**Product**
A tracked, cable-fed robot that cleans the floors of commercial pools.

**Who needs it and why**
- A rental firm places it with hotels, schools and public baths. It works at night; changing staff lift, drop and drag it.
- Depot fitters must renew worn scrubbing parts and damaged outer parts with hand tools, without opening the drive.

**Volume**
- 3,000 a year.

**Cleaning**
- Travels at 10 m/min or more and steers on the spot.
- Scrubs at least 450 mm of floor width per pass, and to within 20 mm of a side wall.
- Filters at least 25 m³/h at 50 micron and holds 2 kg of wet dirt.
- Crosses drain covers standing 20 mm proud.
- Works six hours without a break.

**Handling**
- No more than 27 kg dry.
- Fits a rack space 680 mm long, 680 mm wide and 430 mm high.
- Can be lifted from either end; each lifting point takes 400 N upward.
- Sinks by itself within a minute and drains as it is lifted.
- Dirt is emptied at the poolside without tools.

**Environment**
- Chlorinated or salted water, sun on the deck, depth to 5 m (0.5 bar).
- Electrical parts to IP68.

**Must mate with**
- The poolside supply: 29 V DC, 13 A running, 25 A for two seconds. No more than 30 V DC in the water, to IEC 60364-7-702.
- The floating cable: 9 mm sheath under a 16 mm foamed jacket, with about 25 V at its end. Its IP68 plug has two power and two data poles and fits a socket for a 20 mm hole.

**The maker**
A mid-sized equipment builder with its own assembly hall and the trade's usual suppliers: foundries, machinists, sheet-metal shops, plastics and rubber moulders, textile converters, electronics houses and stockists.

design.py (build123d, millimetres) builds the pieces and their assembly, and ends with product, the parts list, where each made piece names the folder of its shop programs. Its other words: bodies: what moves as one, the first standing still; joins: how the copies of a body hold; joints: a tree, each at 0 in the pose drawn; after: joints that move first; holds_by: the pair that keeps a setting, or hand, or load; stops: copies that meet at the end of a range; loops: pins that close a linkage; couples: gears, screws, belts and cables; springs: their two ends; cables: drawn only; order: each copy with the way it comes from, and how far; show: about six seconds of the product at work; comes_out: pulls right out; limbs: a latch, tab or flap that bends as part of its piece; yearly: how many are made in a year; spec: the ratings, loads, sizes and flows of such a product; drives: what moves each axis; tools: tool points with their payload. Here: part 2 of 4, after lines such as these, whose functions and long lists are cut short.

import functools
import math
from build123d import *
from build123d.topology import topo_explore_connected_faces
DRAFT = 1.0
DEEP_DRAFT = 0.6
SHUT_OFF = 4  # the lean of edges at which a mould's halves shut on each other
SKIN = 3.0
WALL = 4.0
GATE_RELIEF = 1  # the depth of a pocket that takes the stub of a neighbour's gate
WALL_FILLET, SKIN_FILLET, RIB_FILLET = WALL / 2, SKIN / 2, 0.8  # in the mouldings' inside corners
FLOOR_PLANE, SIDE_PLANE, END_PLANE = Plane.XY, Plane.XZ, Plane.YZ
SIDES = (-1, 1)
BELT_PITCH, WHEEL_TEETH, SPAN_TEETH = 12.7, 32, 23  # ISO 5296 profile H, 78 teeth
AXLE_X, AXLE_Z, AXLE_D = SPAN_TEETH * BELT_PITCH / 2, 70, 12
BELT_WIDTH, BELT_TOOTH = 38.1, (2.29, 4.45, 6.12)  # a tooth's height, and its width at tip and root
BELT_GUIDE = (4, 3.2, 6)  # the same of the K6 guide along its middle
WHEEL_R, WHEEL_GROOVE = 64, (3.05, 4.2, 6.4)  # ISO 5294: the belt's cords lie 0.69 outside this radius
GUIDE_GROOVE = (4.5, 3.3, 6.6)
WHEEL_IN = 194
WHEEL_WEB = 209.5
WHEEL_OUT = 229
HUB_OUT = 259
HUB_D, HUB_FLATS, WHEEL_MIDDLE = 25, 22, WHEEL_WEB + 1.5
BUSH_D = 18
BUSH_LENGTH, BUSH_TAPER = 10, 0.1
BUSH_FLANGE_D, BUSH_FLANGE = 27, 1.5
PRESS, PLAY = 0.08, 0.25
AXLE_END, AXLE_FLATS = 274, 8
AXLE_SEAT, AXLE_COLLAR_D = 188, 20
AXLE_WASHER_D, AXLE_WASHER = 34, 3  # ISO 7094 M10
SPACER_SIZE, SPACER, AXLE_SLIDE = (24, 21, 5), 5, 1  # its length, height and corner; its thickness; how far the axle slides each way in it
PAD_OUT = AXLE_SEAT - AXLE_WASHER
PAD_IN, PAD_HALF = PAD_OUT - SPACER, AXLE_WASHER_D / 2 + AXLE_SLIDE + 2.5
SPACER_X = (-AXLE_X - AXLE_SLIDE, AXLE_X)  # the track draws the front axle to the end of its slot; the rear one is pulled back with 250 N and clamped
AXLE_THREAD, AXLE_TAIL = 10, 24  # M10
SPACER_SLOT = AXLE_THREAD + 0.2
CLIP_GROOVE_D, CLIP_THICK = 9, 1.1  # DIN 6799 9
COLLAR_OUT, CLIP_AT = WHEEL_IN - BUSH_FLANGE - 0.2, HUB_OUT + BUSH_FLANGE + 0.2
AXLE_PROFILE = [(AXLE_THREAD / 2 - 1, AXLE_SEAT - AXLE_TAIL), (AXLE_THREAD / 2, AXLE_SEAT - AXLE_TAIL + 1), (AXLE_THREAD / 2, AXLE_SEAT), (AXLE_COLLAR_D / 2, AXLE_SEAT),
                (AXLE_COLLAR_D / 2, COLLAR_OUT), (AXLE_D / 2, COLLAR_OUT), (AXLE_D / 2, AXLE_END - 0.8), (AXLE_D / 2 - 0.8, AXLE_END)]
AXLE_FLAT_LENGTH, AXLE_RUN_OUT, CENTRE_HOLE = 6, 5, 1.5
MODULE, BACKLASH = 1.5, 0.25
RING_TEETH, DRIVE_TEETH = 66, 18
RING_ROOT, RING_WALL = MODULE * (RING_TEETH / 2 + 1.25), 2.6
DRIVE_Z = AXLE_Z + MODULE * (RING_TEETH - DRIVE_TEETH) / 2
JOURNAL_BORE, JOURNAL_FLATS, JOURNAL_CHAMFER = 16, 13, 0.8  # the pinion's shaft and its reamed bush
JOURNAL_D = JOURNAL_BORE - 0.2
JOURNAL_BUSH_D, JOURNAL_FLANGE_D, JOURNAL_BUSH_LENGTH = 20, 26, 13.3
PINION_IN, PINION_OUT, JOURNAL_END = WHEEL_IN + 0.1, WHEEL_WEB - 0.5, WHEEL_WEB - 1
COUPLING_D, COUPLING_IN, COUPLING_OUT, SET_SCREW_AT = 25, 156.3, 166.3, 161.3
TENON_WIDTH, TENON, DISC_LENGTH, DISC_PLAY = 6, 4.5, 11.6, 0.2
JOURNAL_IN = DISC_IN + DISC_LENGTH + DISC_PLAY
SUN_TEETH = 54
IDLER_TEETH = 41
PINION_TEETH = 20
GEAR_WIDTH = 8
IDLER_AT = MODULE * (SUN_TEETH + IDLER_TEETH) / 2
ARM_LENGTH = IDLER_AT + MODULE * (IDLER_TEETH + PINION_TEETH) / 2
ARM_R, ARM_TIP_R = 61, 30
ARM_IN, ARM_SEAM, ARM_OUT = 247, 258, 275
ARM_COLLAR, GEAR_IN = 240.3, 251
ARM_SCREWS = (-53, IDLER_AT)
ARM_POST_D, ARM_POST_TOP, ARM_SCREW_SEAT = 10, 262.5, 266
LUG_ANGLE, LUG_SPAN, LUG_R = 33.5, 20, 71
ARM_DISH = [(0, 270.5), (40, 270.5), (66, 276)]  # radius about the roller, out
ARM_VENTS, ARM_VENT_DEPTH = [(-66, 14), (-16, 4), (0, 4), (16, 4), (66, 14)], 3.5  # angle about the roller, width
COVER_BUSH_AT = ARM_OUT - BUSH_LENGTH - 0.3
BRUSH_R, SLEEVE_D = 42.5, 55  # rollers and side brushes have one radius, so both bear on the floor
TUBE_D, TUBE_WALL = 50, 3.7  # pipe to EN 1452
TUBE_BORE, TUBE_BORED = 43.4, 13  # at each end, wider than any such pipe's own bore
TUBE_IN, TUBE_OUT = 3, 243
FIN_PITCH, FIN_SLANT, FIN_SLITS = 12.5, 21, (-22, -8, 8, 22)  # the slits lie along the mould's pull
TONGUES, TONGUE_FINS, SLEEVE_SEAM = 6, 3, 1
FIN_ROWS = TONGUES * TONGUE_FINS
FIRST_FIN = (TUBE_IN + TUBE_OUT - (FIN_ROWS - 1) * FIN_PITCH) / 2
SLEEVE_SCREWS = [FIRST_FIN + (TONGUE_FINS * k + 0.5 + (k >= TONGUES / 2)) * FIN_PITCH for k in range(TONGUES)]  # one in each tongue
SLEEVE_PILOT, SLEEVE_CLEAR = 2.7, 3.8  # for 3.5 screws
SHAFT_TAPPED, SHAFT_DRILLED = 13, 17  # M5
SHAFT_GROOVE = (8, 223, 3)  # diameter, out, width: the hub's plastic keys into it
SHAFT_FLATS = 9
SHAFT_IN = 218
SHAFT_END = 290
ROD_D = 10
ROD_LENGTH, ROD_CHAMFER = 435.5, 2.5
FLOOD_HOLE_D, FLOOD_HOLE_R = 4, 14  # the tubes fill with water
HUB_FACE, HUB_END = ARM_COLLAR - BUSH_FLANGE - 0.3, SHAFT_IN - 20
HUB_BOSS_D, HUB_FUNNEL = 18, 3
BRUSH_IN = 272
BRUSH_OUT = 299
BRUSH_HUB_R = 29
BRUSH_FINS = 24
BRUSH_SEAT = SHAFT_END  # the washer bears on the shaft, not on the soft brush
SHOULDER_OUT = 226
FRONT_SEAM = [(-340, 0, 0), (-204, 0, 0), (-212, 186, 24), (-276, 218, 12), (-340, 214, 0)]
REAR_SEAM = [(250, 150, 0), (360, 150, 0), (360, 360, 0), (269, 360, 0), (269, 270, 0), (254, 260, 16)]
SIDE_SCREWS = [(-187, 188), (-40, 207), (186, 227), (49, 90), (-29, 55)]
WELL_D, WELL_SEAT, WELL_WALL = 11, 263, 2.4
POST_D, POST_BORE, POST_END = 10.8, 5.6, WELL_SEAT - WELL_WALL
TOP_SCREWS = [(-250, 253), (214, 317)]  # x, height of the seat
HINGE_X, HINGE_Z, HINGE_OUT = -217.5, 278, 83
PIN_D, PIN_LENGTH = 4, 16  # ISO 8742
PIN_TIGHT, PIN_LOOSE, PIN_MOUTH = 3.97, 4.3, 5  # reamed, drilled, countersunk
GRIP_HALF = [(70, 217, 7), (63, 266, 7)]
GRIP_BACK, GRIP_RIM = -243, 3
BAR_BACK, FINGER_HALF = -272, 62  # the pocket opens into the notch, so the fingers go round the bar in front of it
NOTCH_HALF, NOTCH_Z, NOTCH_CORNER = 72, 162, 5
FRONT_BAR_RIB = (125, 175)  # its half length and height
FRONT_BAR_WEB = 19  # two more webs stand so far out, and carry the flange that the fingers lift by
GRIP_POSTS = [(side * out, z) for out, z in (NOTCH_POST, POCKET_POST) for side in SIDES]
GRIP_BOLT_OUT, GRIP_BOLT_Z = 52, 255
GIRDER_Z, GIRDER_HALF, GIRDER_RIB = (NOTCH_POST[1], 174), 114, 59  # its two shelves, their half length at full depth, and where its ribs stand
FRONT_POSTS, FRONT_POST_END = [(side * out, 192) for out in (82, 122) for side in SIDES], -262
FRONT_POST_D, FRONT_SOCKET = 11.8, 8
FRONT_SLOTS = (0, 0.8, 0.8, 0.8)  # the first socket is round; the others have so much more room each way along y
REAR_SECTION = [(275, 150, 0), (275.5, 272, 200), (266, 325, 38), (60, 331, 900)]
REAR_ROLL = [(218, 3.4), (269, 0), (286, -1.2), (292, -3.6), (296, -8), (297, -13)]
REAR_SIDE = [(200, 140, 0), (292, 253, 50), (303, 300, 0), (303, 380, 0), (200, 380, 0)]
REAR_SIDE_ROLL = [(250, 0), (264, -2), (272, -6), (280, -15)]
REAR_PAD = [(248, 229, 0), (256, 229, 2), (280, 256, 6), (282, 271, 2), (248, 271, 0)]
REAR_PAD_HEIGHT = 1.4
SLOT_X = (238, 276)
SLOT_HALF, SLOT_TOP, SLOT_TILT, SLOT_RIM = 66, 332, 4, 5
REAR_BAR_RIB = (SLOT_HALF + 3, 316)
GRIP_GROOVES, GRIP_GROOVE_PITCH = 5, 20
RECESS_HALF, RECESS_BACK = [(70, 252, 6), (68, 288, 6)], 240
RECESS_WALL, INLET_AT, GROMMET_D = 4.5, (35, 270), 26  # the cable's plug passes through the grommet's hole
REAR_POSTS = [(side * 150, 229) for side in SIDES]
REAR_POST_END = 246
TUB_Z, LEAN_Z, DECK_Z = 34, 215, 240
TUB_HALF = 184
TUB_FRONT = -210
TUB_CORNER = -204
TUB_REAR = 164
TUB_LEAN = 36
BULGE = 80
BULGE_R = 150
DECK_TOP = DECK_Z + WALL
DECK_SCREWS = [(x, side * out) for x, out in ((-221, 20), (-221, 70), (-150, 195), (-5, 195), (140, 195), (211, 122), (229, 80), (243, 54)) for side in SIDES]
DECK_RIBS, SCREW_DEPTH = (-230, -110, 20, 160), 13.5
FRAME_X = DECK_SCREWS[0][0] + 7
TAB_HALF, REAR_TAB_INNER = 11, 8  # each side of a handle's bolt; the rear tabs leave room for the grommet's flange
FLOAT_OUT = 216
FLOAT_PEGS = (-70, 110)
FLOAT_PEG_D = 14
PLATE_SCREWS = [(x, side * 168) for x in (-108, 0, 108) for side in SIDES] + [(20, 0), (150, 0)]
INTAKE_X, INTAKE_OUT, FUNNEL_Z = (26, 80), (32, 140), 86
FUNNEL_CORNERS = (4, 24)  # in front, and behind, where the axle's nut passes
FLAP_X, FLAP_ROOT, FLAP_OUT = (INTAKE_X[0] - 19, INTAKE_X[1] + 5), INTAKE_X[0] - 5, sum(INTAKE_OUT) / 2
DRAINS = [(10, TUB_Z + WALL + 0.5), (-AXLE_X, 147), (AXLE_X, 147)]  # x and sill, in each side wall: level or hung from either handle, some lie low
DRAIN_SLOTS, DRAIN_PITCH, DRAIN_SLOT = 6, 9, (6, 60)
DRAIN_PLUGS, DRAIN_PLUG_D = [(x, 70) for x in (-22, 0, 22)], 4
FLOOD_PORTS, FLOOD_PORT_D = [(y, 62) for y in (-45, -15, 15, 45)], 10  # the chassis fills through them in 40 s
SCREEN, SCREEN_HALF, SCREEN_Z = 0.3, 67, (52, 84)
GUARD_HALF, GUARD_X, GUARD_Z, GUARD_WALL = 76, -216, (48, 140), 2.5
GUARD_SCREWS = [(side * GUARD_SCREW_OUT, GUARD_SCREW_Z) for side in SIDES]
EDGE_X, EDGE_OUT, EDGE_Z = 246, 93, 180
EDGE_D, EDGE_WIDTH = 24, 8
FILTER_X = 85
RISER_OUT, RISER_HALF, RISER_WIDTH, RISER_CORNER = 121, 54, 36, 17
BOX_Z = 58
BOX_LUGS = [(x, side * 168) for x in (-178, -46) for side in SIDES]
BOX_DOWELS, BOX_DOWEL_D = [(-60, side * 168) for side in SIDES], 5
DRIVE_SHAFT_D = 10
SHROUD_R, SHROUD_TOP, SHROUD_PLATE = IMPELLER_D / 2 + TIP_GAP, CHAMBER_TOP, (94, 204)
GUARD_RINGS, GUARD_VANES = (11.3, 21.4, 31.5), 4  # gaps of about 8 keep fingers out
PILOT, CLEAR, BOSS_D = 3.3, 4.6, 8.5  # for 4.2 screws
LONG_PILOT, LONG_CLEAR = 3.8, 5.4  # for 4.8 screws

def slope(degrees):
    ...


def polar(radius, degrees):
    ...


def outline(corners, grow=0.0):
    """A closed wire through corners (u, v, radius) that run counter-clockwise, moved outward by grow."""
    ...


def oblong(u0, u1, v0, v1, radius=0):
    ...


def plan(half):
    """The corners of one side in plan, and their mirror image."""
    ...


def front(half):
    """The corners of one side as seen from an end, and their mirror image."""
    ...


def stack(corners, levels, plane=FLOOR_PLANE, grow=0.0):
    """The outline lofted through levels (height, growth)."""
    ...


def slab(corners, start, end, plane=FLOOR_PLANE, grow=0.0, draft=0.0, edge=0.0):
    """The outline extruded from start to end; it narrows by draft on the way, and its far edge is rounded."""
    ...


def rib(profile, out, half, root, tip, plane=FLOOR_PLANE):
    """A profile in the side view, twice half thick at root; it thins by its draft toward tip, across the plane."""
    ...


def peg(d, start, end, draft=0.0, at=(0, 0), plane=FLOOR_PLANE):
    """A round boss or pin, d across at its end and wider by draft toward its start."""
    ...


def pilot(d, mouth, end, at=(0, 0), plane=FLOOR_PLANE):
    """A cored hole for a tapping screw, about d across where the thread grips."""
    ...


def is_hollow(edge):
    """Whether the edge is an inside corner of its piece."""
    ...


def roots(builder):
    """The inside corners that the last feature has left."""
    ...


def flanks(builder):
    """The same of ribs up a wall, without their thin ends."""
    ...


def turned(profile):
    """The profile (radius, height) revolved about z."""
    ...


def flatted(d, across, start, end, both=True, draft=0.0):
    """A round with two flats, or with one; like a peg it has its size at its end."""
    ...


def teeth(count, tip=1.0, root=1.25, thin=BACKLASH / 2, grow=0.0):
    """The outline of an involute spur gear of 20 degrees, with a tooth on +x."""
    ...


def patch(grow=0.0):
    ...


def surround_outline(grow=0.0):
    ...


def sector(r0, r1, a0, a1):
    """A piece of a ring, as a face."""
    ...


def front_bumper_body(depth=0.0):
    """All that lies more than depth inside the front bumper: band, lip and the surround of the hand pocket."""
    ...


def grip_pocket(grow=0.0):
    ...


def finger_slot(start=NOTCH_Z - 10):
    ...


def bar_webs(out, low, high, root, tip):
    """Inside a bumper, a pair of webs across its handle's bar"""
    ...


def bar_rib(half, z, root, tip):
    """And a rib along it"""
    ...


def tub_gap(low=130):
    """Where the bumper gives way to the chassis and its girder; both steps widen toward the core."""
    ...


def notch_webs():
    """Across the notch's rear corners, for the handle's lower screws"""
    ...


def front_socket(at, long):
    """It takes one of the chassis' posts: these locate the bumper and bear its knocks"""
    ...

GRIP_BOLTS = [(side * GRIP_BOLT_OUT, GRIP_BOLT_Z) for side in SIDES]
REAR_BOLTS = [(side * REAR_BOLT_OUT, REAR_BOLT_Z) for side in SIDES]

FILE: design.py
def make_front_bumper():
    """All six of its screws lie in the hand pocket and the notch, so it comes off from outside."""
    with BuildPart() as extent:
        add(slab(FRONT_SEAM, -290, 290, SIDE_PLANE))
        add(surround_outline(0.3))
    with BuildPart() as room:
        add(front_bumper_body(SKIN))
        add(grip_pocket(SKIN), mode=Mode.SUBTRACT)
        add([front_socket(*socket) for socket in zip(FRONT_POSTS, FRONT_SLOTS)] + bar_webs(FINGER_HALF + 2, NOTCH_Z, GRIP_HALF[0][1] + 3, -302, GRIP_BACK + WALL), mode=Mode.SUBTRACT)
        add([bar_rib(*FRONT_BAR_RIB, -302, BAR_BACK + 8), *bar_webs(FRONT_BAR_WEB, NOTCH_Z, GRIP_HALF[0][1] + 3, -302, BAR_BACK + 8)], mode=Mode.SUBTRACT)
    with BuildPart() as bumper:
        add(front_bumper_body())
        add(grip_pocket(), mode=Mode.SUBTRACT)
        fillet(bumper.edges(Select.NEW), GRIP_RIM)
        add(extent.part, mode=Mode.INTERSECT)
        add([room.part, tub_gap(), finger_slot()], mode=Mode.SUBTRACT)
        add(notch_webs())
        add([peg(LONG_CLEAR, GRIP_BACK - 1, GRIP_BACK + WALL + 1, DRAFT, at, END_PLANE) for at in GRIP_POSTS + GRIP_BOLTS], mode=Mode.SUBTRACT)
    return bumper.part


@functools.cache
def rear_bumper_body(depth=0.0):
    """All that lies more than depth inside the rear bumper."""
    roll = [(x - depth * (x > 290), grow + depth * 0.25 * (x > 290)) for x, grow in REAR_ROLL]
    sides = [(-out, grow) for out, grow in REAR_SIDE_ROLL[::-1]] + REAR_SIDE_ROLL
    with BuildPart() as body:
        add(stack(front(REAR_SECTION), roll, END_PLANE, -depth))
        add(stack(REAR_SIDE, sides, SIDE_PLANE, -depth), mode=Mode.INTERSECT)
    return body.part


def recess(grow=0.0):
    return slab(front(RECESS_HALF), 305, RECESS_BACK - grow * RECESS_WALL / SKIN, END_PLANE, grow * WALL / SKIN, DRAFT)


def hand_slot():
    """With the bevel round its mouth."""
    middle, half = sum(SLOT_X) / 2, (SLOT_X[1] - SLOT_X[0]) / 2
    top = Plane((middle, 0, SLOT_TOP), (1, 0, -slope(SLOT_TILT)), (slope(SLOT_TILT), 0, 1))
    bevel = stack(oblong(-half, half, -SLOT_HALF, SLOT_HALF, 10), [(-2, -1.2), (0.3, SLOT_RIM), (14, SLOT_RIM + 1)], top)
    return slab(oblong(*SLOT_X, -SLOT_HALF, SLOT_HALF, 10), 345, RECESS_HALF[1][1] - 2, draft=3) + bevel


def grip_grooves():
    floor = [(SLOT_X[1] + 7, SLOT_TOP - 3.4, 0), (SLOT_X[1] + 20, SLOT_TOP - 6.4, 0), (SLOT_X[1] + 20, SLOT_TOP + 2, 0), (SLOT_X[1] + 7, SLOT_TOP + 2, 0)]
    return [Pos(0, (k - (GRIP_GROOVES - 1) / 2) * GRIP_GROOVE_PITCH) * slab(floor, -1, 1, SIDE_PLANE) for k in range(GRIP_GROOVES)]


def rear_wells(grow=0.0):
    return [peg(WELL_D - 0.6 + 2 * grow, 290, REAR_POST_END + SKIN - grow, DRAFT, at, END_PLANE) for at in REAR_POSTS]


def rear_gap():
    """Where the bumper's lower edge gives way to the chassis."""
    return slab(oblong(200, 253, 150, 217), -201, 201, SIDE_PLANE)


def make_rear_bumper():
    with BuildPart() as extent:
        add(slab(REAR_SEAM, -290, 290, SIDE_PLANE))
        add(patch())
        add(slab(oblong(230, 280, -200, 200), 200, 300))
    with BuildPart() as room:
        add(rear_bumper_body(SKIN))
        add([recess(SKIN), *rear_wells(SKIN), *bar_webs(SLOT_HALF + 1.5, RECESS_HALF[1][1] - 8, SLOT_TOP + 4, 298, RECESS_BACK - 2)], mode=Mode.SUBTRACT)
        add(bar_rib(*REAR_BAR_RIB, 298, SLOT_X[1] - 14), mode=Mode.SUBTRACT)
    with BuildPart() as bumper:
        add(rear_bumper_body())
        add([rear_bumper_body(-REAR_PAD_HEIGHT) & slab(REAR_PAD, side * 265, side * 290, SIDE_PLANE) for side in SIDES])
        add(room.part, mode=Mode.SUBTRACT)
        add(extent.part, mode=Mode.INTERSECT)
        add(rear_gap(), mode=Mode.SUBTRACT)
        add([recess(), hand_slot(), *grip_grooves()], mode=Mode.SUBTRACT)
        add(rear_wells() + [peg(LONG_CLEAR, REAR_POST_END - 1, REAR_POST_END + 4, 0, at, END_PLANE) for at in REAR_POSTS], mode=Mode.SUBTRACT)
        add([peg(LONG_CLEAR, RECESS_BACK + 1, RECESS_BACK - RECESS_WALL - 1, DRAFT, at, END_PLANE) for at in REAR_BOLTS], mode=Mode.SUBTRACT)
        add(peg(GROMMET_D, RECESS_BACK + 1, RECESS_BACK - RECESS_WALL - 1, DRAFT, INLET_AT, END_PLANE), mode=Mode.SUBTRACT)
    return bumper.part


# ---------------------------------------------------------------- wheels, tracks, arms and brushes; z is "out"

def belt_tooth(land_r, height, tip, root):
    """A tooth that points inward from the radius land_r, as corners (radius, along the rim)."""
    return [(land_r, -root / 2), (land_r - height, -tip / 2), (land_r - height, tip / 2), (land_r, root / 2)]


def turn(u, v, degrees):
    c, s = polar(1, degrees)
    return u * c - v * s, u * s + v * c


def guide_groove(reach=WHEEL_R + 1):
    """The groove round the wheel for the belt's guide, out to the radius reach."""
    corners = [(r, WHEEL_MIDDLE + z) for r, z in belt_tooth(WHEEL_R, *GUIDE_GROOVE)]
    return turned([*corners, (reach, corners[-1][1]), (reach, corners[0][1])])


def make_wheel():
    middle, web_out = WHEEL_MIDDLE, 2 * WHEEL_MIDDLE - WHEEL_WEB
    rim_r, hub_r, bore_r, solid = WHEEL_R - GUIDE_GROOVE[0] - 1.5, HUB_D / 2, BUSH_D / 2, GUIDE_GROOVE[2] / 2 + 1.5
    groove, hollow = belt_tooth(WHEEL_R - 0.1, WHEEL_GROOVE[0] - 0.1, *WHEEL_GROOVE[1:]), belt_tooth(rim_r, -3.3, 1.8, 4)
    outside, inside = ([(*turn(u, v, 360 * (k + shift) / WHEEL_TEETH), 0) for k in range(WHEEL_TEETH) for u, v in tooth] for tooth, shift in ((groove, 0), (hollow, 0.5)))
    ring_r = RING_ROOT + RING_WALL
    with BuildPart() as hub:
        with BuildSketch(Plane.XZ):
            Polygon((bore_r + 0.5, WHEEL_IN), (hub_r, WHEEL_IN), (hub_r + 0.2, WHEEL_WEB), (hub_r + 0.3, web_out), (hub_r - 0.15, HUB_OUT),
                    (bore_r + 0.5, HUB_OUT), (bore_r, HUB_OUT - 0.5), (bore_r - 0.48, middle), (bore_r - 0.17, middle), (bore_r, WHEEL_IN + 0.5), align=None)
        revolve(axis=Axis.Z)
        add([slab(oblong(-hub_r, hub_r, side * HUB_FLATS / 2, side * HUB_D), GEAR_IN - 0.5, HUB_OUT, draft=-DEEP_DRAFT) for side in SIDES], mode=Mode.SUBTRACT)
    with BuildPart() as ring_gear:
        add(peg(2 * ring_r - 0.4, WHEEL_WEB, WHEEL_IN, 0.75))
        add(Solid.make_loft([Pos(0, 0, z) * teeth(RING_TEETH, 1.25, 0.9, -BACKLASH / 2, grow) for z, grow in ((WHEEL_IN, 0.15), (WHEEL_WEB, 0))], ruled=True), mode=Mode.SUBTRACT)
    with BuildPart() as wheel:
        add(stack(outside, [(WHEEL_IN, -0.18), (middle, 0), (WHEEL_OUT, -0.18)]))
        for face, web, way in ((WHEEL_IN, WHEEL_WEB, -1), (WHEEL_OUT, web_out, 1)):
            add([slab(inside, face, middle + way * solid, draft=DEEP_DRAFT), peg(2 * rim_r - 1.6, middle + way * (solid + 1), web, DRAFT)], mode=Mode.SUBTRACT)
        add([guide_groove(), peg(HUB_D - 3, WHEEL_IN, WHEEL_OUT)], mode=Mode.SUBTRACT)
        add([hub.part, ring_gear.part])
        fillet(wheel.edges().filter_by(GeomType.CIRCLE).filter_by_position(Axis.Z, WHEEL_WEB - 0.1, web_out + 0.1).filter_by(lambda edge: edge.is_closed and hub_r < edge.radius < rim_r), SKIN_FILLET)
        with PolarLocations(0, 8):
            add([slab(oblong(hub_r - 1, rim_r + 0.5, -1.1, 1.1), web_out, WHEEL_OUT - 4, draft=DRAFT), slab(oblong(hub_r - 1.5, hub_r + 4, -1.3, 1.3), web_out, ARM_COLLAR - 0.3, draft=DEEP_DRAFT)])
    return wheel.part


def make_track():
    """A corded timing belt with a soft backing for its tread; the guide along its middle keeps it on the wheels."""
    tooth, half = belt_tooth(WHEEL_R, *BELT_TOOTH), []
    for k in range(WHEEL_TEETH // 2 + 1):
        half += [(AXLE_X + x, z) for x, z in (turn(u, v, 360 * k / WHEEL_TEETH - 90) for u, v in tooth)]
    for k in range(1, SPAN_TEETH):
        half += [(AXLE_X - k * BELT_PITCH - v, u) for u, v in tooth]
    high, tip, root = BELT_GUIDE
    with BuildPart() as room:
        with BuildSketch(Plane.XY.offset(WHEEL_MIDDLE)):
            Polygon(*half, *((-x, -z) for x, z in half), align=None)
        extrude(amount=BELT_WIDTH, both=True)
    with BuildPart() as guide:
        with BuildSketch(Plane.XY.offset(WHEEL_MIDDLE)):
            SlotCenterToCenter(2 * AXLE_X, 2 * WHEEL_R + 2)
        extrude(amount=root / 2, both=True)
        for r, z in belt_tooth(WHEEL_R - 0.2, high - 0.2, tip, root):
            with BuildSketch(Plane.XY.offset(WHEEL_MIDDLE + z)):
                SlotCenterToCenter(2 * AXLE_X, 2 * r)
        loft(ruled=True, mode=Mode.SUBTRACT)
    with BuildPart() as track:
        with BuildSketch(Plane.XY.offset(WHEEL_MIDDLE)):
            SlotCenterToCenter(2 * AXLE_X, 2 * AXLE_Z)
        extrude(amount=BELT_WIDTH / 2, both=True)
        add(room.part, mode=Mode.SUBTRACT)
        add(guide.part)
    return track.part


def flanged_bush(bore_d, bore_taper, seat_d, flange_d, length):
    """Its flange lies just under z = 0. The next part along the shaft traps the flange, so the press fit only keeps it from rattling."""
    bore, seat, taper = bore_d / 2, (seat_d + PRESS) / 2, BUSH_TAPER * length / BUSH_LENGTH
    with BuildPart() as bush:
        with BuildSketch(Plane.XZ):
            Polygon((bore + 0.4, -BUSH_FLANGE), (flange_d / 2, -BUSH_FLANGE), (flange_d / 2, 0), (seat, 0), (seat - taper, length - 0.8), (seat - 0.5, length),
                    (bore + 0.4, length), (bore + bore_taper, length - 0.4), (bore, 0.4 - BUSH_FLANGE), align=None)
        revolve(axis=Axis.Z)
    return bush.part


def make_bush():
    return flanged_bush(AXLE_D + 0.3, BUSH_TAPER, BUSH_D, BUSH_FLANGE_D, BUSH_LENGTH)


def make_pinion_bush(reamed=True):
    with BuildPart() as bush:
        add(flanged_bush(JOURNAL_BORE - 0.6, 0.15, JOURNAL_BUSH_D, JOURNAL_FLANGE_D, JOURNAL_BUSH_LENGTH))
        if reamed:
            Hole(JOURNAL_BORE / 2)
    return bush.part


SPACER_OUTLINE = oblong(-SPACER_SIZE[0] / 2, SPACER_SIZE[0] / 2, -SPACER_SIZE[1] / 2, SPACER_SIZE[1] / 2, SPACER_SIZE[2])


def make_axle_spacer():
    """It is as thick as the chassis' wall and lies in it between two large washers, so the axle's nut clamps only steel"""
    with BuildPart() as spacer:
        with BuildSketch():
            RectangleRounded(*SPACER_SIZE)
            SlotCenterToCenter(2 * AXLE_SLIDE, SPACER_SLOT, mode=Mode.SUBTRACT)
        extrude(amount=SPACER)
    return spacer.part


def make_axle():
    with BuildPart() as axle:
        with BuildSketch(Plane.XZ):
            Polygon((0, AXLE_SEAT - AXLE_TAIL), *AXLE_PROFILE, (CENTRE_HOLE, AXLE_END), (0, AXLE_END - CENTRE_HOLE / slope(30)), align=None)
            with Locations((CLIP_GROOVE_D / 2, CLIP_AT)):
                Rectangle(3, CLIP_THICK + 0.05, align=Align.MIN, mode=Mode.SUBTRACT)
        revolve(axis=Axis.Z)
        with Locations(*((0, side * (AXLE_FLATS + 4) / 2, AXLE_END) for side in SIDES)):
            Box(AXLE_D + 2, 4, 2 * AXLE_FLAT_LENGTH, mode=Mode.SUBTRACT)
    return axle.part


def flatted_lead_in(d, across, mouth):
    return flatted(d, across, mouth - 0.2, mouth + 0.6, True, 45)


def make_drive_pinion():
    """It sits on the flats of its shaft, between their shoulder and the wheel's web."""
    with BuildPart() as pinion:
        add(Solid.make_loft([Pos(0, 0, z) * teeth(DRIVE_TEETH, grow=grow) for z, grow in ((PINION_IN, 0), (PINION_OUT, -0.18))], ruled=True))
        add([flatted(JOURNAL_D, JOURNAL_FLATS, PINION_IN, PINION_OUT, True, 0.55), flatted_lead_in(JOURNAL_D + 0.2, JOURNAL_FLATS + 0.2, PINION_IN)], mode=Mode.SUBTRACT)
    return pinion.part

def make_pinion_shaft():
    """Its tenon lies along y, across that of the coupling."""
    r, start, c = JOURNAL_D / 2, JOURNAL_IN - TENON, JOURNAL_CHAMFER
    with BuildPart() as shaft:
        with BuildSketch(Plane.XZ):
            Polygon((0, start), (r - c, start), (r, start + c), (r, JOURNAL_END - c), (r - c, JOURNAL_END), (0, JOURNAL_END), align=None)
        revolve(axis=Axis.Z)
        add([slab(oblong(-JOURNAL_D, JOURNAL_D, side * JOURNAL_FLATS / 2, side * JOURNAL_D), PINION_IN, JOURNAL_END) for side in SIDES], mode=Mode.SUBTRACT)
        add([slab(oblong(side * TENON_WIDTH / 2, side * JOURNAL_D, -JOURNAL_D, JOURNAL_D), start, JOURNAL_IN) for side in SIDES], mode=Mode.SUBTRACT)
    return shaft.part


def make_coupling():
    """The hub of an Oldham coupling, which takes up 1 of offset; its set screw bears on the flat of the motor's shaft.
    With the pinion shafts' tenons upright, the motor unit lifts straight out while wheels and tracks stay on."""
    r, bore, end = COUPLING_D / 2, DRIVE_SHAFT_D / 2, COUPLING_OUT + TENON
    with BuildPart() as coupling:
        with BuildSketch(Plane.XZ):
            Polygon((bore + 0.5, COUPLING_IN), (r, COUPLING_IN), (r, end), (bore, end), (bore, COUPLING_IN + 0.5), align=None)
        revolve(axis=Axis.Z)
        add([slab(oblong(-COUPLING_D, COUPLING_D, side * TENON_WIDTH / 2, side * COUPLING_D), COUPLING_OUT, end) for side in SIDES], mode=Mode.SUBTRACT)
        add(peg(5, 0, -COUPLING_D, 0, (0, SET_SCREW_AT), SIDE_PLANE), mode=Mode.SUBTRACT)
    return coupling.part


def make_coupling_disc():
    """Its two slots cross, and each has a lead-in."""
    half, deep = TENON_WIDTH / 2 + 0.03, TENON + 0.1
    groove = [(-half - 0.5, 0, 0), (half + 0.5, 0, 0), (half, 0.5, 0), (half, deep, 0), (-half, deep, 0), (-half, 0.5, 0)]
    with BuildPart() as disc:
        add(peg(COUPLING_D, 0, DISC_LENGTH))
        add(slab(groove, -COUPLING_D, COUPLING_D, END_PLANE), mode=Mode.SUBTRACT)
        add(slab([(u, DISC_LENGTH - z, 0) for u, z, _ in groove[::-1]], -COUPLING_D, COUPLING_D, SIDE_PLANE), mode=Mode.SUBTRACT)
    return disc.part


def webbed_gear(count, hub_d, hub_in, hub_out, lead=0.0):
    """A gear blank with a 3 mm web in the middle, between hub and rim; over the length lead its teeth thin toward their inner end."""
    rim_r, top = MODULE * (count / 2 - 1.25) - 3, GEAR_IN + GEAR_WIDTH
    with BuildPart() as gear:
        extrude(Face(Pos(0, 0, GEAR_IN + lead) * teeth(count)), amount=GEAR_WIDTH - lead, dir=(0, 0, 1))
        if lead:
            add(Solid.make_loft([Pos(0, 0, GEAR_IN) * teeth(count, 0.5, thin=lead), Pos(0, 0, GEAR_IN + lead) * teeth(count)], ruled=True))
        add([peg(2 * rim_r - 0.4, GEAR_IN, GEAR_IN + 2.5, 5), peg(2 * rim_r - 0.4, top, top - 2.5, 5)], mode=Mode.SUBTRACT)
        add([peg(hub_d, GEAR_IN + 4, end, DRAFT) for end in (hub_in, hub_out)])
    return gear.part


def make_sun_gear():
    with BuildPart() as gear:
        add(webbed_gear(SUN_TEETH, HUB_D + 5, GEAR_IN - 0.5, HUB_OUT))
        add([flatted(HUB_D, HUB_FLATS + 0.1, GEAR_IN - 1, HUB_OUT + 1), flatted_lead_in(HUB_D, HUB_FLATS + 0.1, GEAR_IN - 0.5)], mode=Mode.SUBTRACT)
    return gear.part


def make_idler():
    with BuildPart() as gear:
        add(webbed_gear(IDLER_TEETH, ARM_POST_D + 6, GEAR_IN - 0.3, ARM_POST_TOP - 0.3, 1))
        add([peg(ARM_POST_D + 0.3, GEAR_IN - 1, ARM_POST_TOP), peg(ARM_POST_D + 0.3, GEAR_IN - 0.5, GEAR_IN + 0.3, 45)], mode=Mode.SUBTRACT)
    return gear.part


def make_roller_pinion():
    top = GEAR_IN + GEAR_WIDTH
    with BuildPart() as gear:
        extrude(Face(Pos(0, 0, GEAR_IN) * teeth(PINION_TEETH)), amount=GEAR_WIDTH, dir=(0, 0, 1))
        add(peg(16, top, BRUSH_IN, DEEP_DRAFT))
        add(turned([(8.4, GEAR_IN), (10.6, GEAR_IN), (10.4, top - 3), (8.6, top - 3)]), mode=Mode.SUBTRACT)
        add([flatted(AXLE_D + 0.1, SHAFT_FLATS + 0.1, GEAR_IN - 1, top), flatted_lead_in(AXLE_D + 0.1, SHAFT_FLATS + 0.1, GEAR_IN)], mode=Mode.SUBTRACT)
        add(peg(AXLE_D + 0.3, BRUSH_IN, top, DEEP_DRAFT), mode=Mode.SUBTRACT)
    return gear.part


def teardrop(z, grow=0.0):
    lean = 90 - math.degrees(math.asin((ARM_R - ARM_TIP_R) / ARM_LENGTH))
    big = [Vector(*polar(ARM_R + grow, a), z) for a in (lean, 180, -lean)]
    tip = [Vector(*polar(ARM_TIP_R + grow, a), z) + Vector(ARM_LENGTH, 0) for a in (-lean, 0, lean)]
    return Wire([Edge.make_three_point_arc(*big), Edge.make_line(big[2], tip[0]), Edge.make_three_point_arc(*tip), Edge.make_line(tip[2], big[0])])


def arm_slab(start, end, grow=0.0, edge=0.0):
    """The arm's outline from start to end, with draft and a rounded far edge."""
    solid = Solid.make_loft([teardrop(start, grow), teardrop(end, grow - slope(DRAFT) * abs(end - start))], ruled=True)
    return solid.fillet(edge, solid.faces().sort_by(Axis.Z)[-(end > start)].edges()) if edge else solid


def bush_seat(mouth, x=0.0):
    return peg(BUSH_D - 2 * 12 * slope(DEEP_DRAFT), mouth, mouth + 12, DEEP_DRAFT, (x, 0))


def arm_vents():
    """Notches in the rim at the tip, through which the arm floods and drains."""
    return [Pos(ARM_LENGTH, 0) * Rot(0, 0, angle) * slab(oblong(ARM_TIP_R - 6, ARM_TIP_R + 2, -wide / 2, wide / 2), ARM_SEAM + 3, ARM_SEAM - ARM_VENT_DEPTH, draft=SHUT_OFF) for angle, wide in ARM_VENTS]


def make_arm_body():
    floor = ARM_IN + SKIN
    with BuildPart() as arm:
        add(arm_slab(ARM_SEAM, ARM_IN, 0, 4))
        add(arm_slab(ARM_SEAM, ARM_SEAM + 2, -1.7))
        add(arm_slab(ARM_SEAM + 3, floor, -SKIN + 0.05, 1), mode=Mode.SUBTRACT)
        add(arm_vents(), mode=Mode.SUBTRACT)
        add([peg(HUB_D + 7, floor + 0.3, ARM_COLLAR, DRAFT), peg(BUSH_D + 7, floor + 0.3, ARM_COLLAR, DRAFT, (ARM_LENGTH, 0))])
        fillet(roots(arm).group_by(Axis.Z)[0], SKIN_FILLET)
        add([peg(ARM_POST_D - 0.25, floor, ARM_POST_TOP, DEEP_DRAFT, (IDLER_AT, 0)), peg(ARM_POST_D + 5, floor, GEAR_IN - 0.5, 0, (IDLER_AT, 0))])
        add(peg(BOSS_D, floor, ARM_POST_TOP, DRAFT, (ARM_SCREWS[0], 0)))
        add(slab(oblong(-ARM_R + 2, ARM_SCREWS[0] - 2, -2.5, 2.5), floor, ARM_SEAM, draft=DRAFT))
        add([peg(HUB_D + 0.1, ARM_COLLAR, floor + 1, DEEP_DRAFT), bush_seat(ARM_COLLAR, ARM_LENGTH)], mode=Mode.SUBTRACT)
        add([peg(d - 0.2, ARM_COLLAR, ARM_COLLAR + 0.6, 45, (x, 0)) for d, x in ((HUB_D + PLAY, 0), (BUSH_D, ARM_LENGTH))], mode=Mode.SUBTRACT)
        add([peg(PILOT - 0.1, ARM_POST_TOP, ARM_IN + 2, DEEP_DRAFT, (x, 0)) for x in ARM_SCREWS], mode=Mode.SUBTRACT)
    return arm.part


def arm_dish(depth=0.0):
    return Pos(ARM_LENGTH, 0) * turned([(r, z - depth) for r, z in ARM_DISH] + [(0, ARM_OUT + 2)])


def make_arm_cover():
    lug = Solid.make_loft([Pos(0, 0, ARM_SEAM + z) * sector(ARM_R - 2, LUG_R - less, less - LUG_SPAN / 2, LUG_SPAN / 2 - less).outer_wire() for z, less in ((0, 0), (WALL, 0.07))], ruled=True)
    with BuildPart() as room:
        add(arm_slab(ARM_SEAM - 1, ARM_OUT - SKIN, -SKIN, 4.5))
        add(arm_dish(SKIN), mode=Mode.SUBTRACT)
        fillet(room.edges(Select.NEW), RIB_FILLET)
        add(peg(BUSH_D + 6, ARM_OUT, COVER_BUSH_AT, DRAFT), mode=Mode.SUBTRACT)
        fillet(room.edges(Select.NEW), RIB_FILLET)
        add([peg(13, ARM_OUT, ARM_POST_TOP, DRAFT, (x, 0)) for x in ARM_SCREWS], mode=Mode.SUBTRACT)
    with BuildPart() as cover:
        add(arm_slab(ARM_SEAM, ARM_OUT, 0, 7.5))
        add(arm_dish(), mode=Mode.SUBTRACT)
        add(peg(25, ARM_OUT, ARM_OUT + 0.6, 40))
        add([Rot(0, 0, 180 + way * LUG_ANGLE) * lug for way in SIDES])
        add([room.part, arm_slab(ARM_SEAM, ARM_SEAM + 2.2, -1.5)], mode=Mode.SUBTRACT)
        add([bush_seat(COVER_BUSH_AT), peg(17.5, ARM_SEAM, ARM_OUT, DEEP_DRAFT, (ARM_LENGTH, 0))], mode=Mode.SUBTRACT)
        add([peg(9, ARM_OUT + 1, ARM_SCREW_SEAT, DRAFT, (x, 0)) for x in ARM_SCREWS] + [peg(CLEAR, ARM_SEAM, ARM_SCREW_SEAT, DEEP_DRAFT, (x, 0)) for x in ARM_SCREWS], mode=Mode.SUBTRACT)
    return cover.part


def make_roller_tube():
    with BuildPart() as tube:
        with BuildSketch(Plane.XY.offset(TUBE_IN)):
            Circle(TUBE_D / 2)
            Circle(TUBE_D / 2 - TUBE_WALL, mode=Mode.SUBTRACT)
        extrude(amount=TUBE_OUT - TUBE_IN)
        add([peg(TUBE_BORE, end, end + way * TUBE_BORED) for end, way in ((TUBE_IN, 1), (TUBE_OUT, -1))], mode=Mode.SUBTRACT)
        add([peg(SLEEVE_PILOT, 0, -TUBE_D, 0, (0, z), SIDE_PLANE) for z in SLEEVE_SCREWS], mode=Mode.SUBTRACT)
    return tube.part


def hub_blank():
    """A plug for the bored end of the tube, with a funnel and a bore for the rod."""
    plug_r, boss_r, web = TUBE_BORE / 2 - 0.03, HUB_BOSS_D / 2, HUB_FACE - SKIN
    with BuildPart() as hub:
        with BuildSketch(Plane.XZ):
            Polygon((0, HUB_FACE), (0, HUB_END), (boss_r, HUB_END), (boss_r + 0.4, web), (plug_r - 3.1, web), (plug_r - 2.9, TUBE_OUT - 12), (plug_r - 0.6, TUBE_OUT - 12),
                    (plug_r - 0.11, TUBE_OUT - 10), (plug_r, TUBE_OUT), (SLEEVE_D / 2, TUBE_OUT), (SLEEVE_D / 2, TUBE_OUT + 2.5), (plug_r - 2.9, TUBE_OUT + 2.5), (plug_r - 3.1, HUB_FACE), align=None)
        revolve(axis=Axis.Z)
        add([peg(ROD_D + 0.2, HUB_END, SHAFT_IN, DEEP_DRAFT), peg(ROD_D, HUB_END, HUB_END + HUB_FUNNEL, 48)], mode=Mode.SUBTRACT)
        with Locations((0, 0, HUB_FACE)), PolarLocations(FLOOD_HOLE_R, 2):
            Hole(FLOOD_HOLE_D / 2, SKIN + 1)
    return hub.part


def make_inner_hub():
    with BuildPart() as hub:
        add(hub_blank())
        add(peg(AXLE_D, HUB_FACE, SHAFT_IN, DRAFT), mode=Mode.SUBTRACT)
    return hub.part


def make_outer_hub():
    """It is moulded over the roller shaft, and keys into its flats and groove."""
    with BuildPart() as hub:
        add(hub_blank())
        add(make_roller_shaft(), mode=Mode.SUBTRACT)
    return hub.part


@functools.cache
def make_roller_shaft():
    with BuildPart() as shaft:
        with BuildSketch(Plane.XZ):
            Polygon((0, SHAFT_IN), (AXLE_D / 2 - 0.6, SHAFT_IN), (AXLE_D / 2, SHAFT_IN + 0.6), (AXLE_D / 2, SHAFT_END - 0.6), (AXLE_D / 2 - 0.6, SHAFT_END), (2.5, SHAFT_END),
                    (2.5, SHAFT_END - SHAFT_TAPPED), (2.1, SHAFT_END - SHAFT_TAPPED), (2.1, SHAFT_END - SHAFT_DRILLED), (0, SHAFT_END - SHAFT_DRILLED - 2.1 / slope(59)), align=None)
            with Locations((SHAFT_GROOVE[0] / 2, SHAFT_GROOVE[1])):
                Rectangle(3, SHAFT_GROOVE[2], align=Align.MIN, mode=Mode.SUBTRACT)
        revolve(axis=Axis.Z)
        add([slab(oblong(-AXLE_D, AXLE_D, side * SHAFT_FLATS / 2, side * AXLE_D), *span) for side in SIDES for span in ((SHAFT_IN - 1, HUB_FACE), (GEAR_IN, SHAFT_END + 1))], mode=Mode.SUBTRACT)
    return shaft.part


def make_roller_rod():
    with BuildPart() as rod:
        Cylinder(ROD_D / 2, ROD_LENGTH)
        chamfer(rod.edges().filter_by(GeomType.CIRCLE), ROD_CHAMFER)
    return rod.part


def sleeve_seam():
    """It runs to and fro between the two middle rows of slits, and crosses between the fins: this leaves tongues on both edges."""
    ends = [TUBE_IN - 5, *(FIRST_FIN + (TONGUE_FINS * k - 0.5) * FIN_PITCH for k in range(1, TONGUES)), TUBE_OUT + 5]
    path = [(FIN_SLITS[1 + k % 2], z, (-1) ** (k + j)) for k in range(TONGUES) for j, z in enumerate(ends[k:k + 2])]
    edge = lambda half: [(x + half, z + (x + half) * slope(FIN_SLANT) + half * way, 0) for x, z, way in path]
    return slab(edge(SLEEVE_SEAM / 2) + edge(-SLEEVE_SEAM / 2)[::-1], -TUBE_D / 4, -BRUSH_R, SIDE_PLANE)


@functools.cache
def make_left_hand_sleeve():
    """Half-ring fins, slanted so that they wind round the tube; each is slit into five fingers along the mould's pull, which is y.
    It opens at its seam and wraps round the tube, so a worn one is changed with the roller in place."""
    with BuildPart() as fin:
        with BuildSketch(Plane.XY.offset(-20)):
            Circle(BRUSH_R)
            Circle(SLEEVE_D / 2 - 1, mode=Mode.SUBTRACT)
            for x in FIN_SLITS:
                with Locations((x, math.sqrt((SLEEVE_D / 2 + 3) ** 2 - (abs(x) - 1) ** 2))):
                    Rectangle(2, 30, align=(Align.CENTER, Align.MIN), mode=Mode.SUBTRACT)
        extrude(amount=40)
        add(slab(oblong(-50, 50, -1.3, 1.3), 0, BRUSH_R + 1, Plane((0, 0, 0), (1, 0, slope(FIN_SLANT)), (0, 1, 0)), draft=0.7), mode=Mode.INTERSECT)
    fins = [Pos(0, 0, FIRST_FIN + k * FIN_PITCH) * fin.part for k in range(FIN_ROWS)]
    for k in (0, -1):
        fins[k] &= peg(100, TUBE_IN, TUBE_OUT)
    with BuildPart() as sleeve:
        add(turned([(d / 2, z) for d, z in ((TUBE_D, TUBE_IN), (SLEEVE_D, TUBE_IN), (SLEEVE_D, TUBE_OUT), (TUBE_D, TUBE_OUT))]).fuse(Compound(fins), Rot(0, 0, 180) * Compound(fins)))
        add([sleeve_seam(), *(peg(SLEEVE_CLEAR, 0, -SLEEVE_D / 2 - 1, 0, (0, z), SIDE_PLANE) for z in SLEEVE_SCREWS)], mode=Mode.SUBTRACT)
    return sleeve.part


def make_right_hand_sleeve():
    with BuildPart() as sleeve:
        add(make_left_hand_sleeve())
        mirror(about=Plane.YZ, mode=Mode.REPLACE)
    return sleeve.part


def brush_dome(depth=0.0):
    with BuildPart() as dome:
        with BuildSketch(Plane.XZ):
            with BuildLine():
                ThreePointArc((BRUSH_HUB_R - depth, BRUSH_IN), (BRUSH_HUB_R - 6 - depth * 0.8, BRUSH_IN + 12 - depth * 0.6), (9, BRUSH_SEAT - depth))
                Polyline((9, BRUSH_SEAT - depth), (0, BRUSH_SEAT - depth), (0, BRUSH_IN), (BRUSH_HUB_R - depth, BRUSH_IN))
            make_face()
        revolve(axis=Axis.Z)
    return dome.part


def make_side_brush():
    with BuildPart() as fin:
        with BuildSketch(Plane.XZ):
            with BuildLine():
                Polyline((11, BRUSH_OUT - 3), (10.5, BRUSH_IN), (BRUSH_R, BRUSH_IN), (BRUSH_R - 0.4, BRUSH_IN + 14))
                ThreePointArc((BRUSH_R - 0.4, BRUSH_IN + 14), (27, BRUSH_OUT - 3), (11, BRUSH_OUT - 3))
            make_face()
        extrude(amount=2, both=True)
        add(slab(oblong(0, 60, -0.9, 0.9), BRUSH_IN, BRUSH_OUT + 1, draft=0.7), mode=Mode.INTERSECT)
        add(brush_dome(SKIN / 2), mode=Mode.SUBTRACT)
    with BuildPart() as boss:
        add(brush_dome())
        add([turned([(r - 0.8, BRUSH_IN + 2), (r + 0.8, BRUSH_IN + 2), (r + 0.5, top), (r - 0.5, top)]) for r, top in ((15, BRUSH_SEAT + 2), (21, BRUSH_SEAT - 1))])
        add(brush_dome(SKIN) - peg(18, BRUSH_SEAT, BRUSH_IN, DRAFT), mode=Mode.SUBTRACT)
        add(flatted(AXLE_D + 0.02, SHAFT_FLATS + 0.02, BRUSH_IN, BRUSH_SEAT, True, DEEP_DRAFT), mode=Mode.SUBTRACT)
        add(slab(oblong(-10, 10, -2, 2), BRUSH_IN, BRUSH_IN + GATE_RELIEF, draft=10), mode=Mode.SUBTRACT)  # over the pinion's gate
    with BuildPart() as brush:
        add(boss.part.fuse(Compound([Rot(0, 0, 360 * k / BRUSH_FINS) * fin.part for k in range(BRUSH_FINS)])))
    return brush.part


# ---------------------------------------------------------------- chassis, deck and what hangs under them

def tub_wall(z):
    """How far the chassis' outside has grown by its draft at that height."""
    return (z - TUB_Z) * slope(DEEP_DRAFT)


def tub_outline(z):
    rear = TUB_REAR + TUB_LEAN * min((z - TUB_Z) / (LEAN_Z - TUB_Z), 1)
    return plan([(rear + BULGE, 0, BULGE_R), (rear, 103, 14), (rear, TUB_HALF, 8), (TUB_CORNER, TUB_HALF, 10), (TUB_FRONT, 130, 40)])


def tub_body(depth=0.0, past=0.0):
    return Solid.make_loft([Pos(0, 0, z) * outline(tub_outline(z), tub_wall(z) - depth) for z in (TUB_Z + depth, LEAN_Z, DECK_Z + past)], ruled=True)


def riser_outline(side):
    return oblong(FILTER_X - RISER_HALF, FILTER_X + RISER_HALF, side * (RISER_OUT - RISER_WIDTH / 2), side * (RISER_OUT + RISER_WIDTH / 2), RISER_CORNER)


def intake(side, grow=0.0, past=0.0):
    """The way in on one side: a funnel over the slot, and the riser up to the deck."""
    bounds = oblong(FLAP_ROOT - 2, FILTER_X + RISER_HALF + 6, side * (INTAKE_OUT[0] - 8), side * (INTAKE_OUT[1] + 9))
    funnel = [(x, y, FUNNEL_CORNERS[x > FILTER_X]) for x, y, _ in bounds]
    return slab(funnel, TUB_Z - past, FUNNEL_Z + grow, grow=grow, draft=DRAFT, edge=0 if grow else SKIN_FILLET) + slab(riser_outline(side), DECK_TOP + past, FUNNEL_Z - 2, grow=grow, draft=-0.55)


def side_root(side, z):
    return side * (TUB_HALF + tub_wall(z) - 1)


def tub_side_bosses(side):
    """Outside each side wall: posts for the cover, and the seat of the pinion's bush."""
    posts = [peg(POST_D, side_root(side, at[1]), side * POST_END, DEEP_DRAFT, at, SIDE_PLANE) for at in SIDE_SCREWS]
    return posts + [peg(JOURNAL_BUSH_D + 7, side_root(side, DRIVE_Z), side * COLLAR_OUT, DRAFT, (-AXLE_X, DRIVE_Z), SIDE_PLANE)]


def tapered_rib(low, high):
    """An upright rib between two oblongs, each (z, x0, x1, y0, y1)."""
    return Solid.make_loft([Pos(0, 0, z) * outline(oblong(*bounds)) for z, *bounds in (low, high)], ruled=True)


def axle_pads(side):
    """Inside the wall: a flat pad for each axle's washer."""
    return [slab(oblong(x - PAD_HALF, x + PAD_HALF, side * PAD_IN, side * (PAD_IN + 2)), TUB_Z + 2, AXLE_Z + PAD_HALF - 2) & tub_body(WALL / 2) for x in SPACER_X]


def axle_ribs(side):
    """Beside the pads; behind the rear one the corner does the job."""
    levels = ((TUB_Z + WALL - 1, 16, 1.7), (AXLE_Z + 55, 2, 0.7))
    return [tapered_rib(*((z, x - thick, x + thick, side * (TUB_HALF - WALL - deep), side * (TUB_HALF - 2)) for z, deep, thick in levels))
            for x in (SPACER_X[0] - PAD_HALF, SPACER_X[0] + PAD_HALF, SPACER_X[1] - PAD_HALF)]


def drain_holes(side):
    """A grid for each flap, whose bars carry it against the pumps' suction, and the holes for its plugs."""
    outside, inside, (wide, high) = side * (TUB_HALF + 3), side * (TUB_HALF - WALL - WALL_FILLET), DRAIN_SLOT
    slots = [(x + (k - (DRAIN_SLOTS - 1) / 2) * DRAIN_PITCH, z) for x, z in DRAINS for k in range(DRAIN_SLOTS)]
    return [slab(oblong(x - wide / 2, x + wide / 2, z, z + high, 2), outside, inside, SIDE_PLANE, draft=DRAFT) for x, z in slots] + [
        peg(DRAIN_PLUG_D, outside, inside, DEEP_DRAFT, (x + u, z + v), SIDE_PLANE) for x, z in DRAINS for u, v in DRAIN_PLUGS]


def tub_side_holes(side):
    inside = side * (TUB_HALF - WALL - 1)
    holes = [peg(POST_BORE, side * (POST_END + 1), side * (TUB_HALF + 13), DEEP_DRAFT, at, SIDE_PLANE) + pilot(LONG_PILOT, side * (TUB_HALF + 13), inside, at, SIDE_PLANE) for at in SIDE_SCREWS]
    holes += [peg(JOURNAL_BUSH_D, inside, side * COLLAR_OUT, -DEEP_DRAFT, (-AXLE_X, DRIVE_Z), SIDE_PLANE)]
    holes += [SIDE_PLANE * Pos(x, AXLE_Z) * slab(SPACER_OUTLINE, inside, side * (PAD_OUT + 1), grow=0.04, draft=-DEEP_DRAFT) for x in SPACER_X]
    return holes + drain_holes(side)


def rear_inside(z):
    return TUB_REAR + TUB_LEAN + tub_wall(z) - WALL


def tub_front_holes():
    holes = [peg(POST_BORE, FRONT_POST_END - 1, TUB_FRONT - 2, DEEP_DRAFT, at, END_PLANE) for at in FRONT_POSTS]
    holes += [pilot(LONG_PILOT, GRIP_BACK + WALL, TUB_FRONT - 1, at, END_PLANE) for at in GRIP_POSTS]
    holes += [pilot(PILOT - 0.1, GUARD_X + GUARD_WALL, TUB_FRONT + WALL + 1, at, END_PLANE) for at in GUARD_SCREWS]
    return holes + [peg(FLOOD_PORT_D, TUB_FRONT - 1, TUB_FRONT + WALL + 1, DRAFT, at, END_PLANE) for at in FLOOD_PORTS]


def front_girder():
    """Behind the bumper: it leads the handle's pull from its posts to the side walls and the rim"""
    root, tip, half = TUB_CORNER + 1, GRIP_BACK + WALL + 0.5, TUB_HALF - 13
    with BuildPart() as girder:
        add([slab(oblong(-half, half, z - 2.05, z + 2.05, SKIN_FILLET), root, tip - 1, END_PLANE, draft=DEEP_DRAFT) for z in GIRDER_Z])
        add([slab(oblong(side * GIRDER_RIB - 1.7, side * GIRDER_RIB + 1.7, GIRDER_Z[0], DECK_Z + SKIN, 1), root, tip - 1, END_PLANE, draft=DEEP_DRAFT) for side in SIDES])
        add([peg(FRONT_POST_D, root, tip - 1, DEEP_DRAFT, at, END_PLANE) for at in GRIP_POSTS])
        add(slab(plan([(root, half + 5, 0), (TUB_CORNER - 4, half + 5, 0), (tip, GIRDER_HALF, 20)]), TUB_Z, DECK_TOP), mode=Mode.INTERSECT)
    return girder.part


def screen_frame():
    """A rim round the flood ports, on which the guard presses the screen."""
    corners, tip = oblong(-SCREEN_HALF, SCREEN_HALF, *SCREEN_Z, 3), GUARD_X + GUARD_WALL + SCREEN
    return slab(corners, TUB_FRONT + 1, tip, END_PLANE, draft=DRAFT) - slab(corners, TUB_FRONT + 2, tip - 1, END_PLANE, -2.5, -DRAFT)


def tub_rear_holes():
    return [peg(POST_BORE, REAR_POST_END + 1, rear_inside(z) + 17, DEEP_DRAFT, (y, z), END_PLANE) + pilot(LONG_PILOT, rear_inside(z) + 17, rear_inside(z) - 1, (y, z), END_PLANE) for y, z in REAR_POSTS]


def tub_floor_holes():
    return [pilot(PILOT, TUB_Z, TUB_Z + SCREW_DEPTH, at) for at in PLATE_SCREWS]


def tub_top_holes():
    return [pilot(PILOT, DECK_Z, DECK_Z - SCREW_DEPTH, at) for at in DECK_SCREWS] + [deck_lug(*at, True) for at in DECK_SCREWS] + [pilot(PILOT, BOX_Z, TUB_Z + SKIN, at) for at in BOX_LUGS]


def deck_lug(x, y, pocket=False):
    """A block outside the rim for one of the deck's screws, or the pocket that cores it out next to the wall."""
    plane, across, at = (END_PLANE, y, x) if abs(y) < TUB_HALF else (SIDE_PLANE, x, -y)
    way = math.copysign(1, at)
    if not pocket:
        return slab(oblong(across - 4.5, across + 4.5, DECK_Z - 16, DECK_Z + SKIN, RIB_FILLET), at - 15 * way, at + 4.5 * way, plane, draft=DEEP_DRAFT)
    corners = [tuple(plane.from_local_coords((across + u, 0, at - v * way)))[:2] for u, v in ((-2.2, 4.2), (2.2, 9.4))]
    return slab(oblong(corners[0][0], corners[1][0], corners[0][1], corners[1][1], 1), DECK_Z, DECK_Z - SCREW_DEPTH, draft=DRAFT)


def make_chassis(drilled=True):
    floor, dowel_r = TUB_Z + WALL, BOX_DOWEL_D / 2
    cheek = [(180, EDGE_Z - 34, 0), (EDGE_X + 6, EDGE_Z - 5, 4), (EDGE_X + 6, EDGE_Z + 6, 4), (180, EDGE_Z + 20, 0)]
    with BuildPart() as tub:
        add(tub_body(0, 2 * SKIN))
        add(tub_side_bosses(-1) + tub_side_bosses(1))
        fillet(roots(tub), SKIN_FILLET)
        add([peg(FRONT_POST_D - 0.1, TUB_FRONT, FRONT_POST_END, DEEP_DRAFT, at, END_PLANE) for at in FRONT_POSTS] + [peg(POST_D, rear_inside(at[1]) + 2, REAR_POST_END, DEEP_DRAFT, at, END_PLANE) for at in REAR_POSTS])
        fillet(roots(tub), WALL_FILLET)
        add(front_girder())
        fillet(tub.edges().filter_by_position(Axis.X, GRIP_BACK, TUB_CORNER).filter_by(is_hollow), RIB_FILLET)
        add([peg(FRONT_POST_D - 1, GRIP_BACK + WALL + 1.5, GRIP_BACK + WALL, DRAFT, at, END_PLANE) for at in GRIP_POSTS])
        add([deck_lug(*at) for at in DECK_SCREWS])
        fillet(roots(tub), RIB_FILLET)
        add([rib(cheek, side * EDGE_OUT + way * (EDGE_WIDTH / 2 + 1.9), 2.1, 185, EDGE_X + 7, END_PLANE) for side in SIDES for way in SIDES])
        fillet(roots(tub), RIB_FILLET)
        split(bisect_by=Plane.XY.offset(DECK_Z), keep=Keep.BOTTOM)
        add([peg(AXLE_WASHER_D + 2 * AXLE_SLIDE, side_root(side, AXLE_Z), side * PAD_OUT, 10, (x, AXLE_Z), SIDE_PLANE) for x in SPACER_X for side in SIDES])
        add([screen_frame(), *(peg(BOSS_D, TUB_FRONT, GUARD_X + GUARD_WALL, DRAFT, at, END_PLANE) for at in GUARD_SCREWS)])
        add(tub_body(WALL, 1), mode=Mode.SUBTRACT)
        fillet(tub.faces().filter_by(Plane.XY).filter_by_position(Axis.Z, floor - 0.1, floor + 0.1).edges(), WALL_FILLET)
        add([intake(side, SKIN) + slab(riser_outline(side), DECK_Z, FUNNEL_Z, grow=SKIN + 1.3, draft=-0.55) for side in SIDES])  # the risers' shoulders carry the deck
        add([peg(BOSS_D, floor, TUB_Z + 16, DRAFT, at) for at in PLATE_SCREWS] + [peg(BOSS_D, floor, BOX_Z, DRAFT, at) for at in BOX_LUGS])
        fillet(tub.edges().filter_by_position(Axis.Z, floor - 0.1, FUNNEL_Z + SKIN + 0.1).filter_by(lambda edge: abs(edge.center().Y) < TUB_HALF - WALL and edge.center().X > TUB_CORNER).filter_by(is_hollow), SKIN_FILLET)
        add(axle_ribs(-1) + axle_ribs(1))
        fillet(flanks(tub), RIB_FILLET)
        add(axle_pads(-1) + axle_pads(1))
        add([Pos(*at) * turned([(0, floor), (dowel_r + 0.4, floor), (dowel_r, BOX_Z), (dowel_r - 0.05, BOX_Z + WALL + 1), (dowel_r - 1, BOX_Z + WALL + 3), (0, BOX_Z + WALL + 3)]) for at in BOX_DOWELS])
        add([intake(side, 0, 1) for side in SIDES], mode=Mode.SUBTRACT)
        add(tub_side_holes(-1) + tub_side_holes(1) + tub_front_holes() + tub_rear_holes() + tub_floor_holes() + tub_top_holes(), mode=Mode.SUBTRACT)
        if drilled:
            add(peg(PIN_LOOSE, -EDGE_OUT - 9, EDGE_OUT + 9, 0, (EDGE_X, EDGE_Z), SIDE_PLANE), mode=Mode.SUBTRACT)
    return tub.part


def make_edge_roller():
    """Two of them, under the rear bumper, ride over the pool's edge as the robot is lifted out."""
    r, half, bore = EDGE_D / 2, EDGE_WIDTH / 2, PIN_D / 2 - 0.04
    with BuildPart() as wheel:
        with BuildSketch(Plane.XZ):
            with BuildLine():
                ThreePointArc((r - 1.8, -half), (r, 0), (r - 1.8, half))
                for way in SIDES:
                    Polyline((r - 1.8, way * half), (r - 3.3, way * half), (r - 3.5, way * 1.5), (4.7, way * 1.5), (4.5, way * half), (bore + 0.4, way * half), (bore, way * (half - 0.4)), (bore, 0))
            make_face()
        revolve(axis=Axis.Z)
    return wheel.part


def deck_posts(depth=0.0):
    """The hollow posts that the covers' top screws go into, and the floats' pegs."""
    x, z = TOP_SCREWS[1]
    posts = [peg(13 - 2 * depth, DECK_Z - depth, z - WELL_WALL - 5 * depth, 2.5, (x, side * SHOULDER_OUT)) for side in SIDES]
    return posts + [peg(FLOAT_PEG_D - 2 * depth, DECK_Z - depth, DECK_TOP + 30 - depth, DRAFT, (x, side * FLOAT_OUT)) for x in FLOAT_PEGS for side in SIDES]

def grille(wide, narrow, start):
    """Rings on vanes for the way to or from an impeller; they thin from the height wide to the height narrow, and the vanes begin at the radius start."""
    thin = 1.1 - abs(narrow - wide) * slope(DRAFT)
    rings = [turned([(r - 1.1, wide), (r + 1.1, wide), (r + thin, narrow), (r - thin, narrow)]) for r in GUARD_RINGS]
    return rings + [Rot(0, 0, 360 * k / GUARD_VANES) * slab(oblong(start, SHROUD_R + 2.8, -1.1, 1.1), wide, narrow, draft=DRAFT) for k in range(GUARD_VANES)]


def deck_wall(x0, x1, y0, y1, top):
    return slab(oblong(x0, x1, y0, y1), DECK_TOP - 1, top, draft=DEEP_DRAFT)


def bolt_tab(face, reach, y, z, inner=TAB_HALF):
    """For one of a handle's bolts: a tab, and behind it a trap for the nut between two ribs that run on to x = reach"""
    at = lambda depth: face + math.copysign(1, reach - face) * depth
    lean = (z - DECK_TOP + 1) * slope(DEEP_DRAFT)
    return [deck_wall(at(-0.05), at(WALL + lean), y - math.copysign(inner, y), y + math.copysign(TAB_HALF, y), z + 9), deck_wall(at(WALL + 2.5), at(WALL + 4.7), y - 5, y + 5, z - 4.7),
            *(deck_wall(at(2), reach, y + way * (4.2 - lean), y + way * 7, z + 8) for way in SIDES)]


def front_frame(side):
    """It leads the front handle's load to the deck's screws on both sides of it; the tab comes first"""
    return [*bolt_tab(GRIP_BACK + WALL, FRAME_X + 1, side * GRIP_BOLT_OUT, GRIP_BOLT_Z), deck_wall(FRAME_X, FRAME_X + 3.6, -side, side * (HINGE_OUT - 8), GRIP_BOLT_Z + 7)]
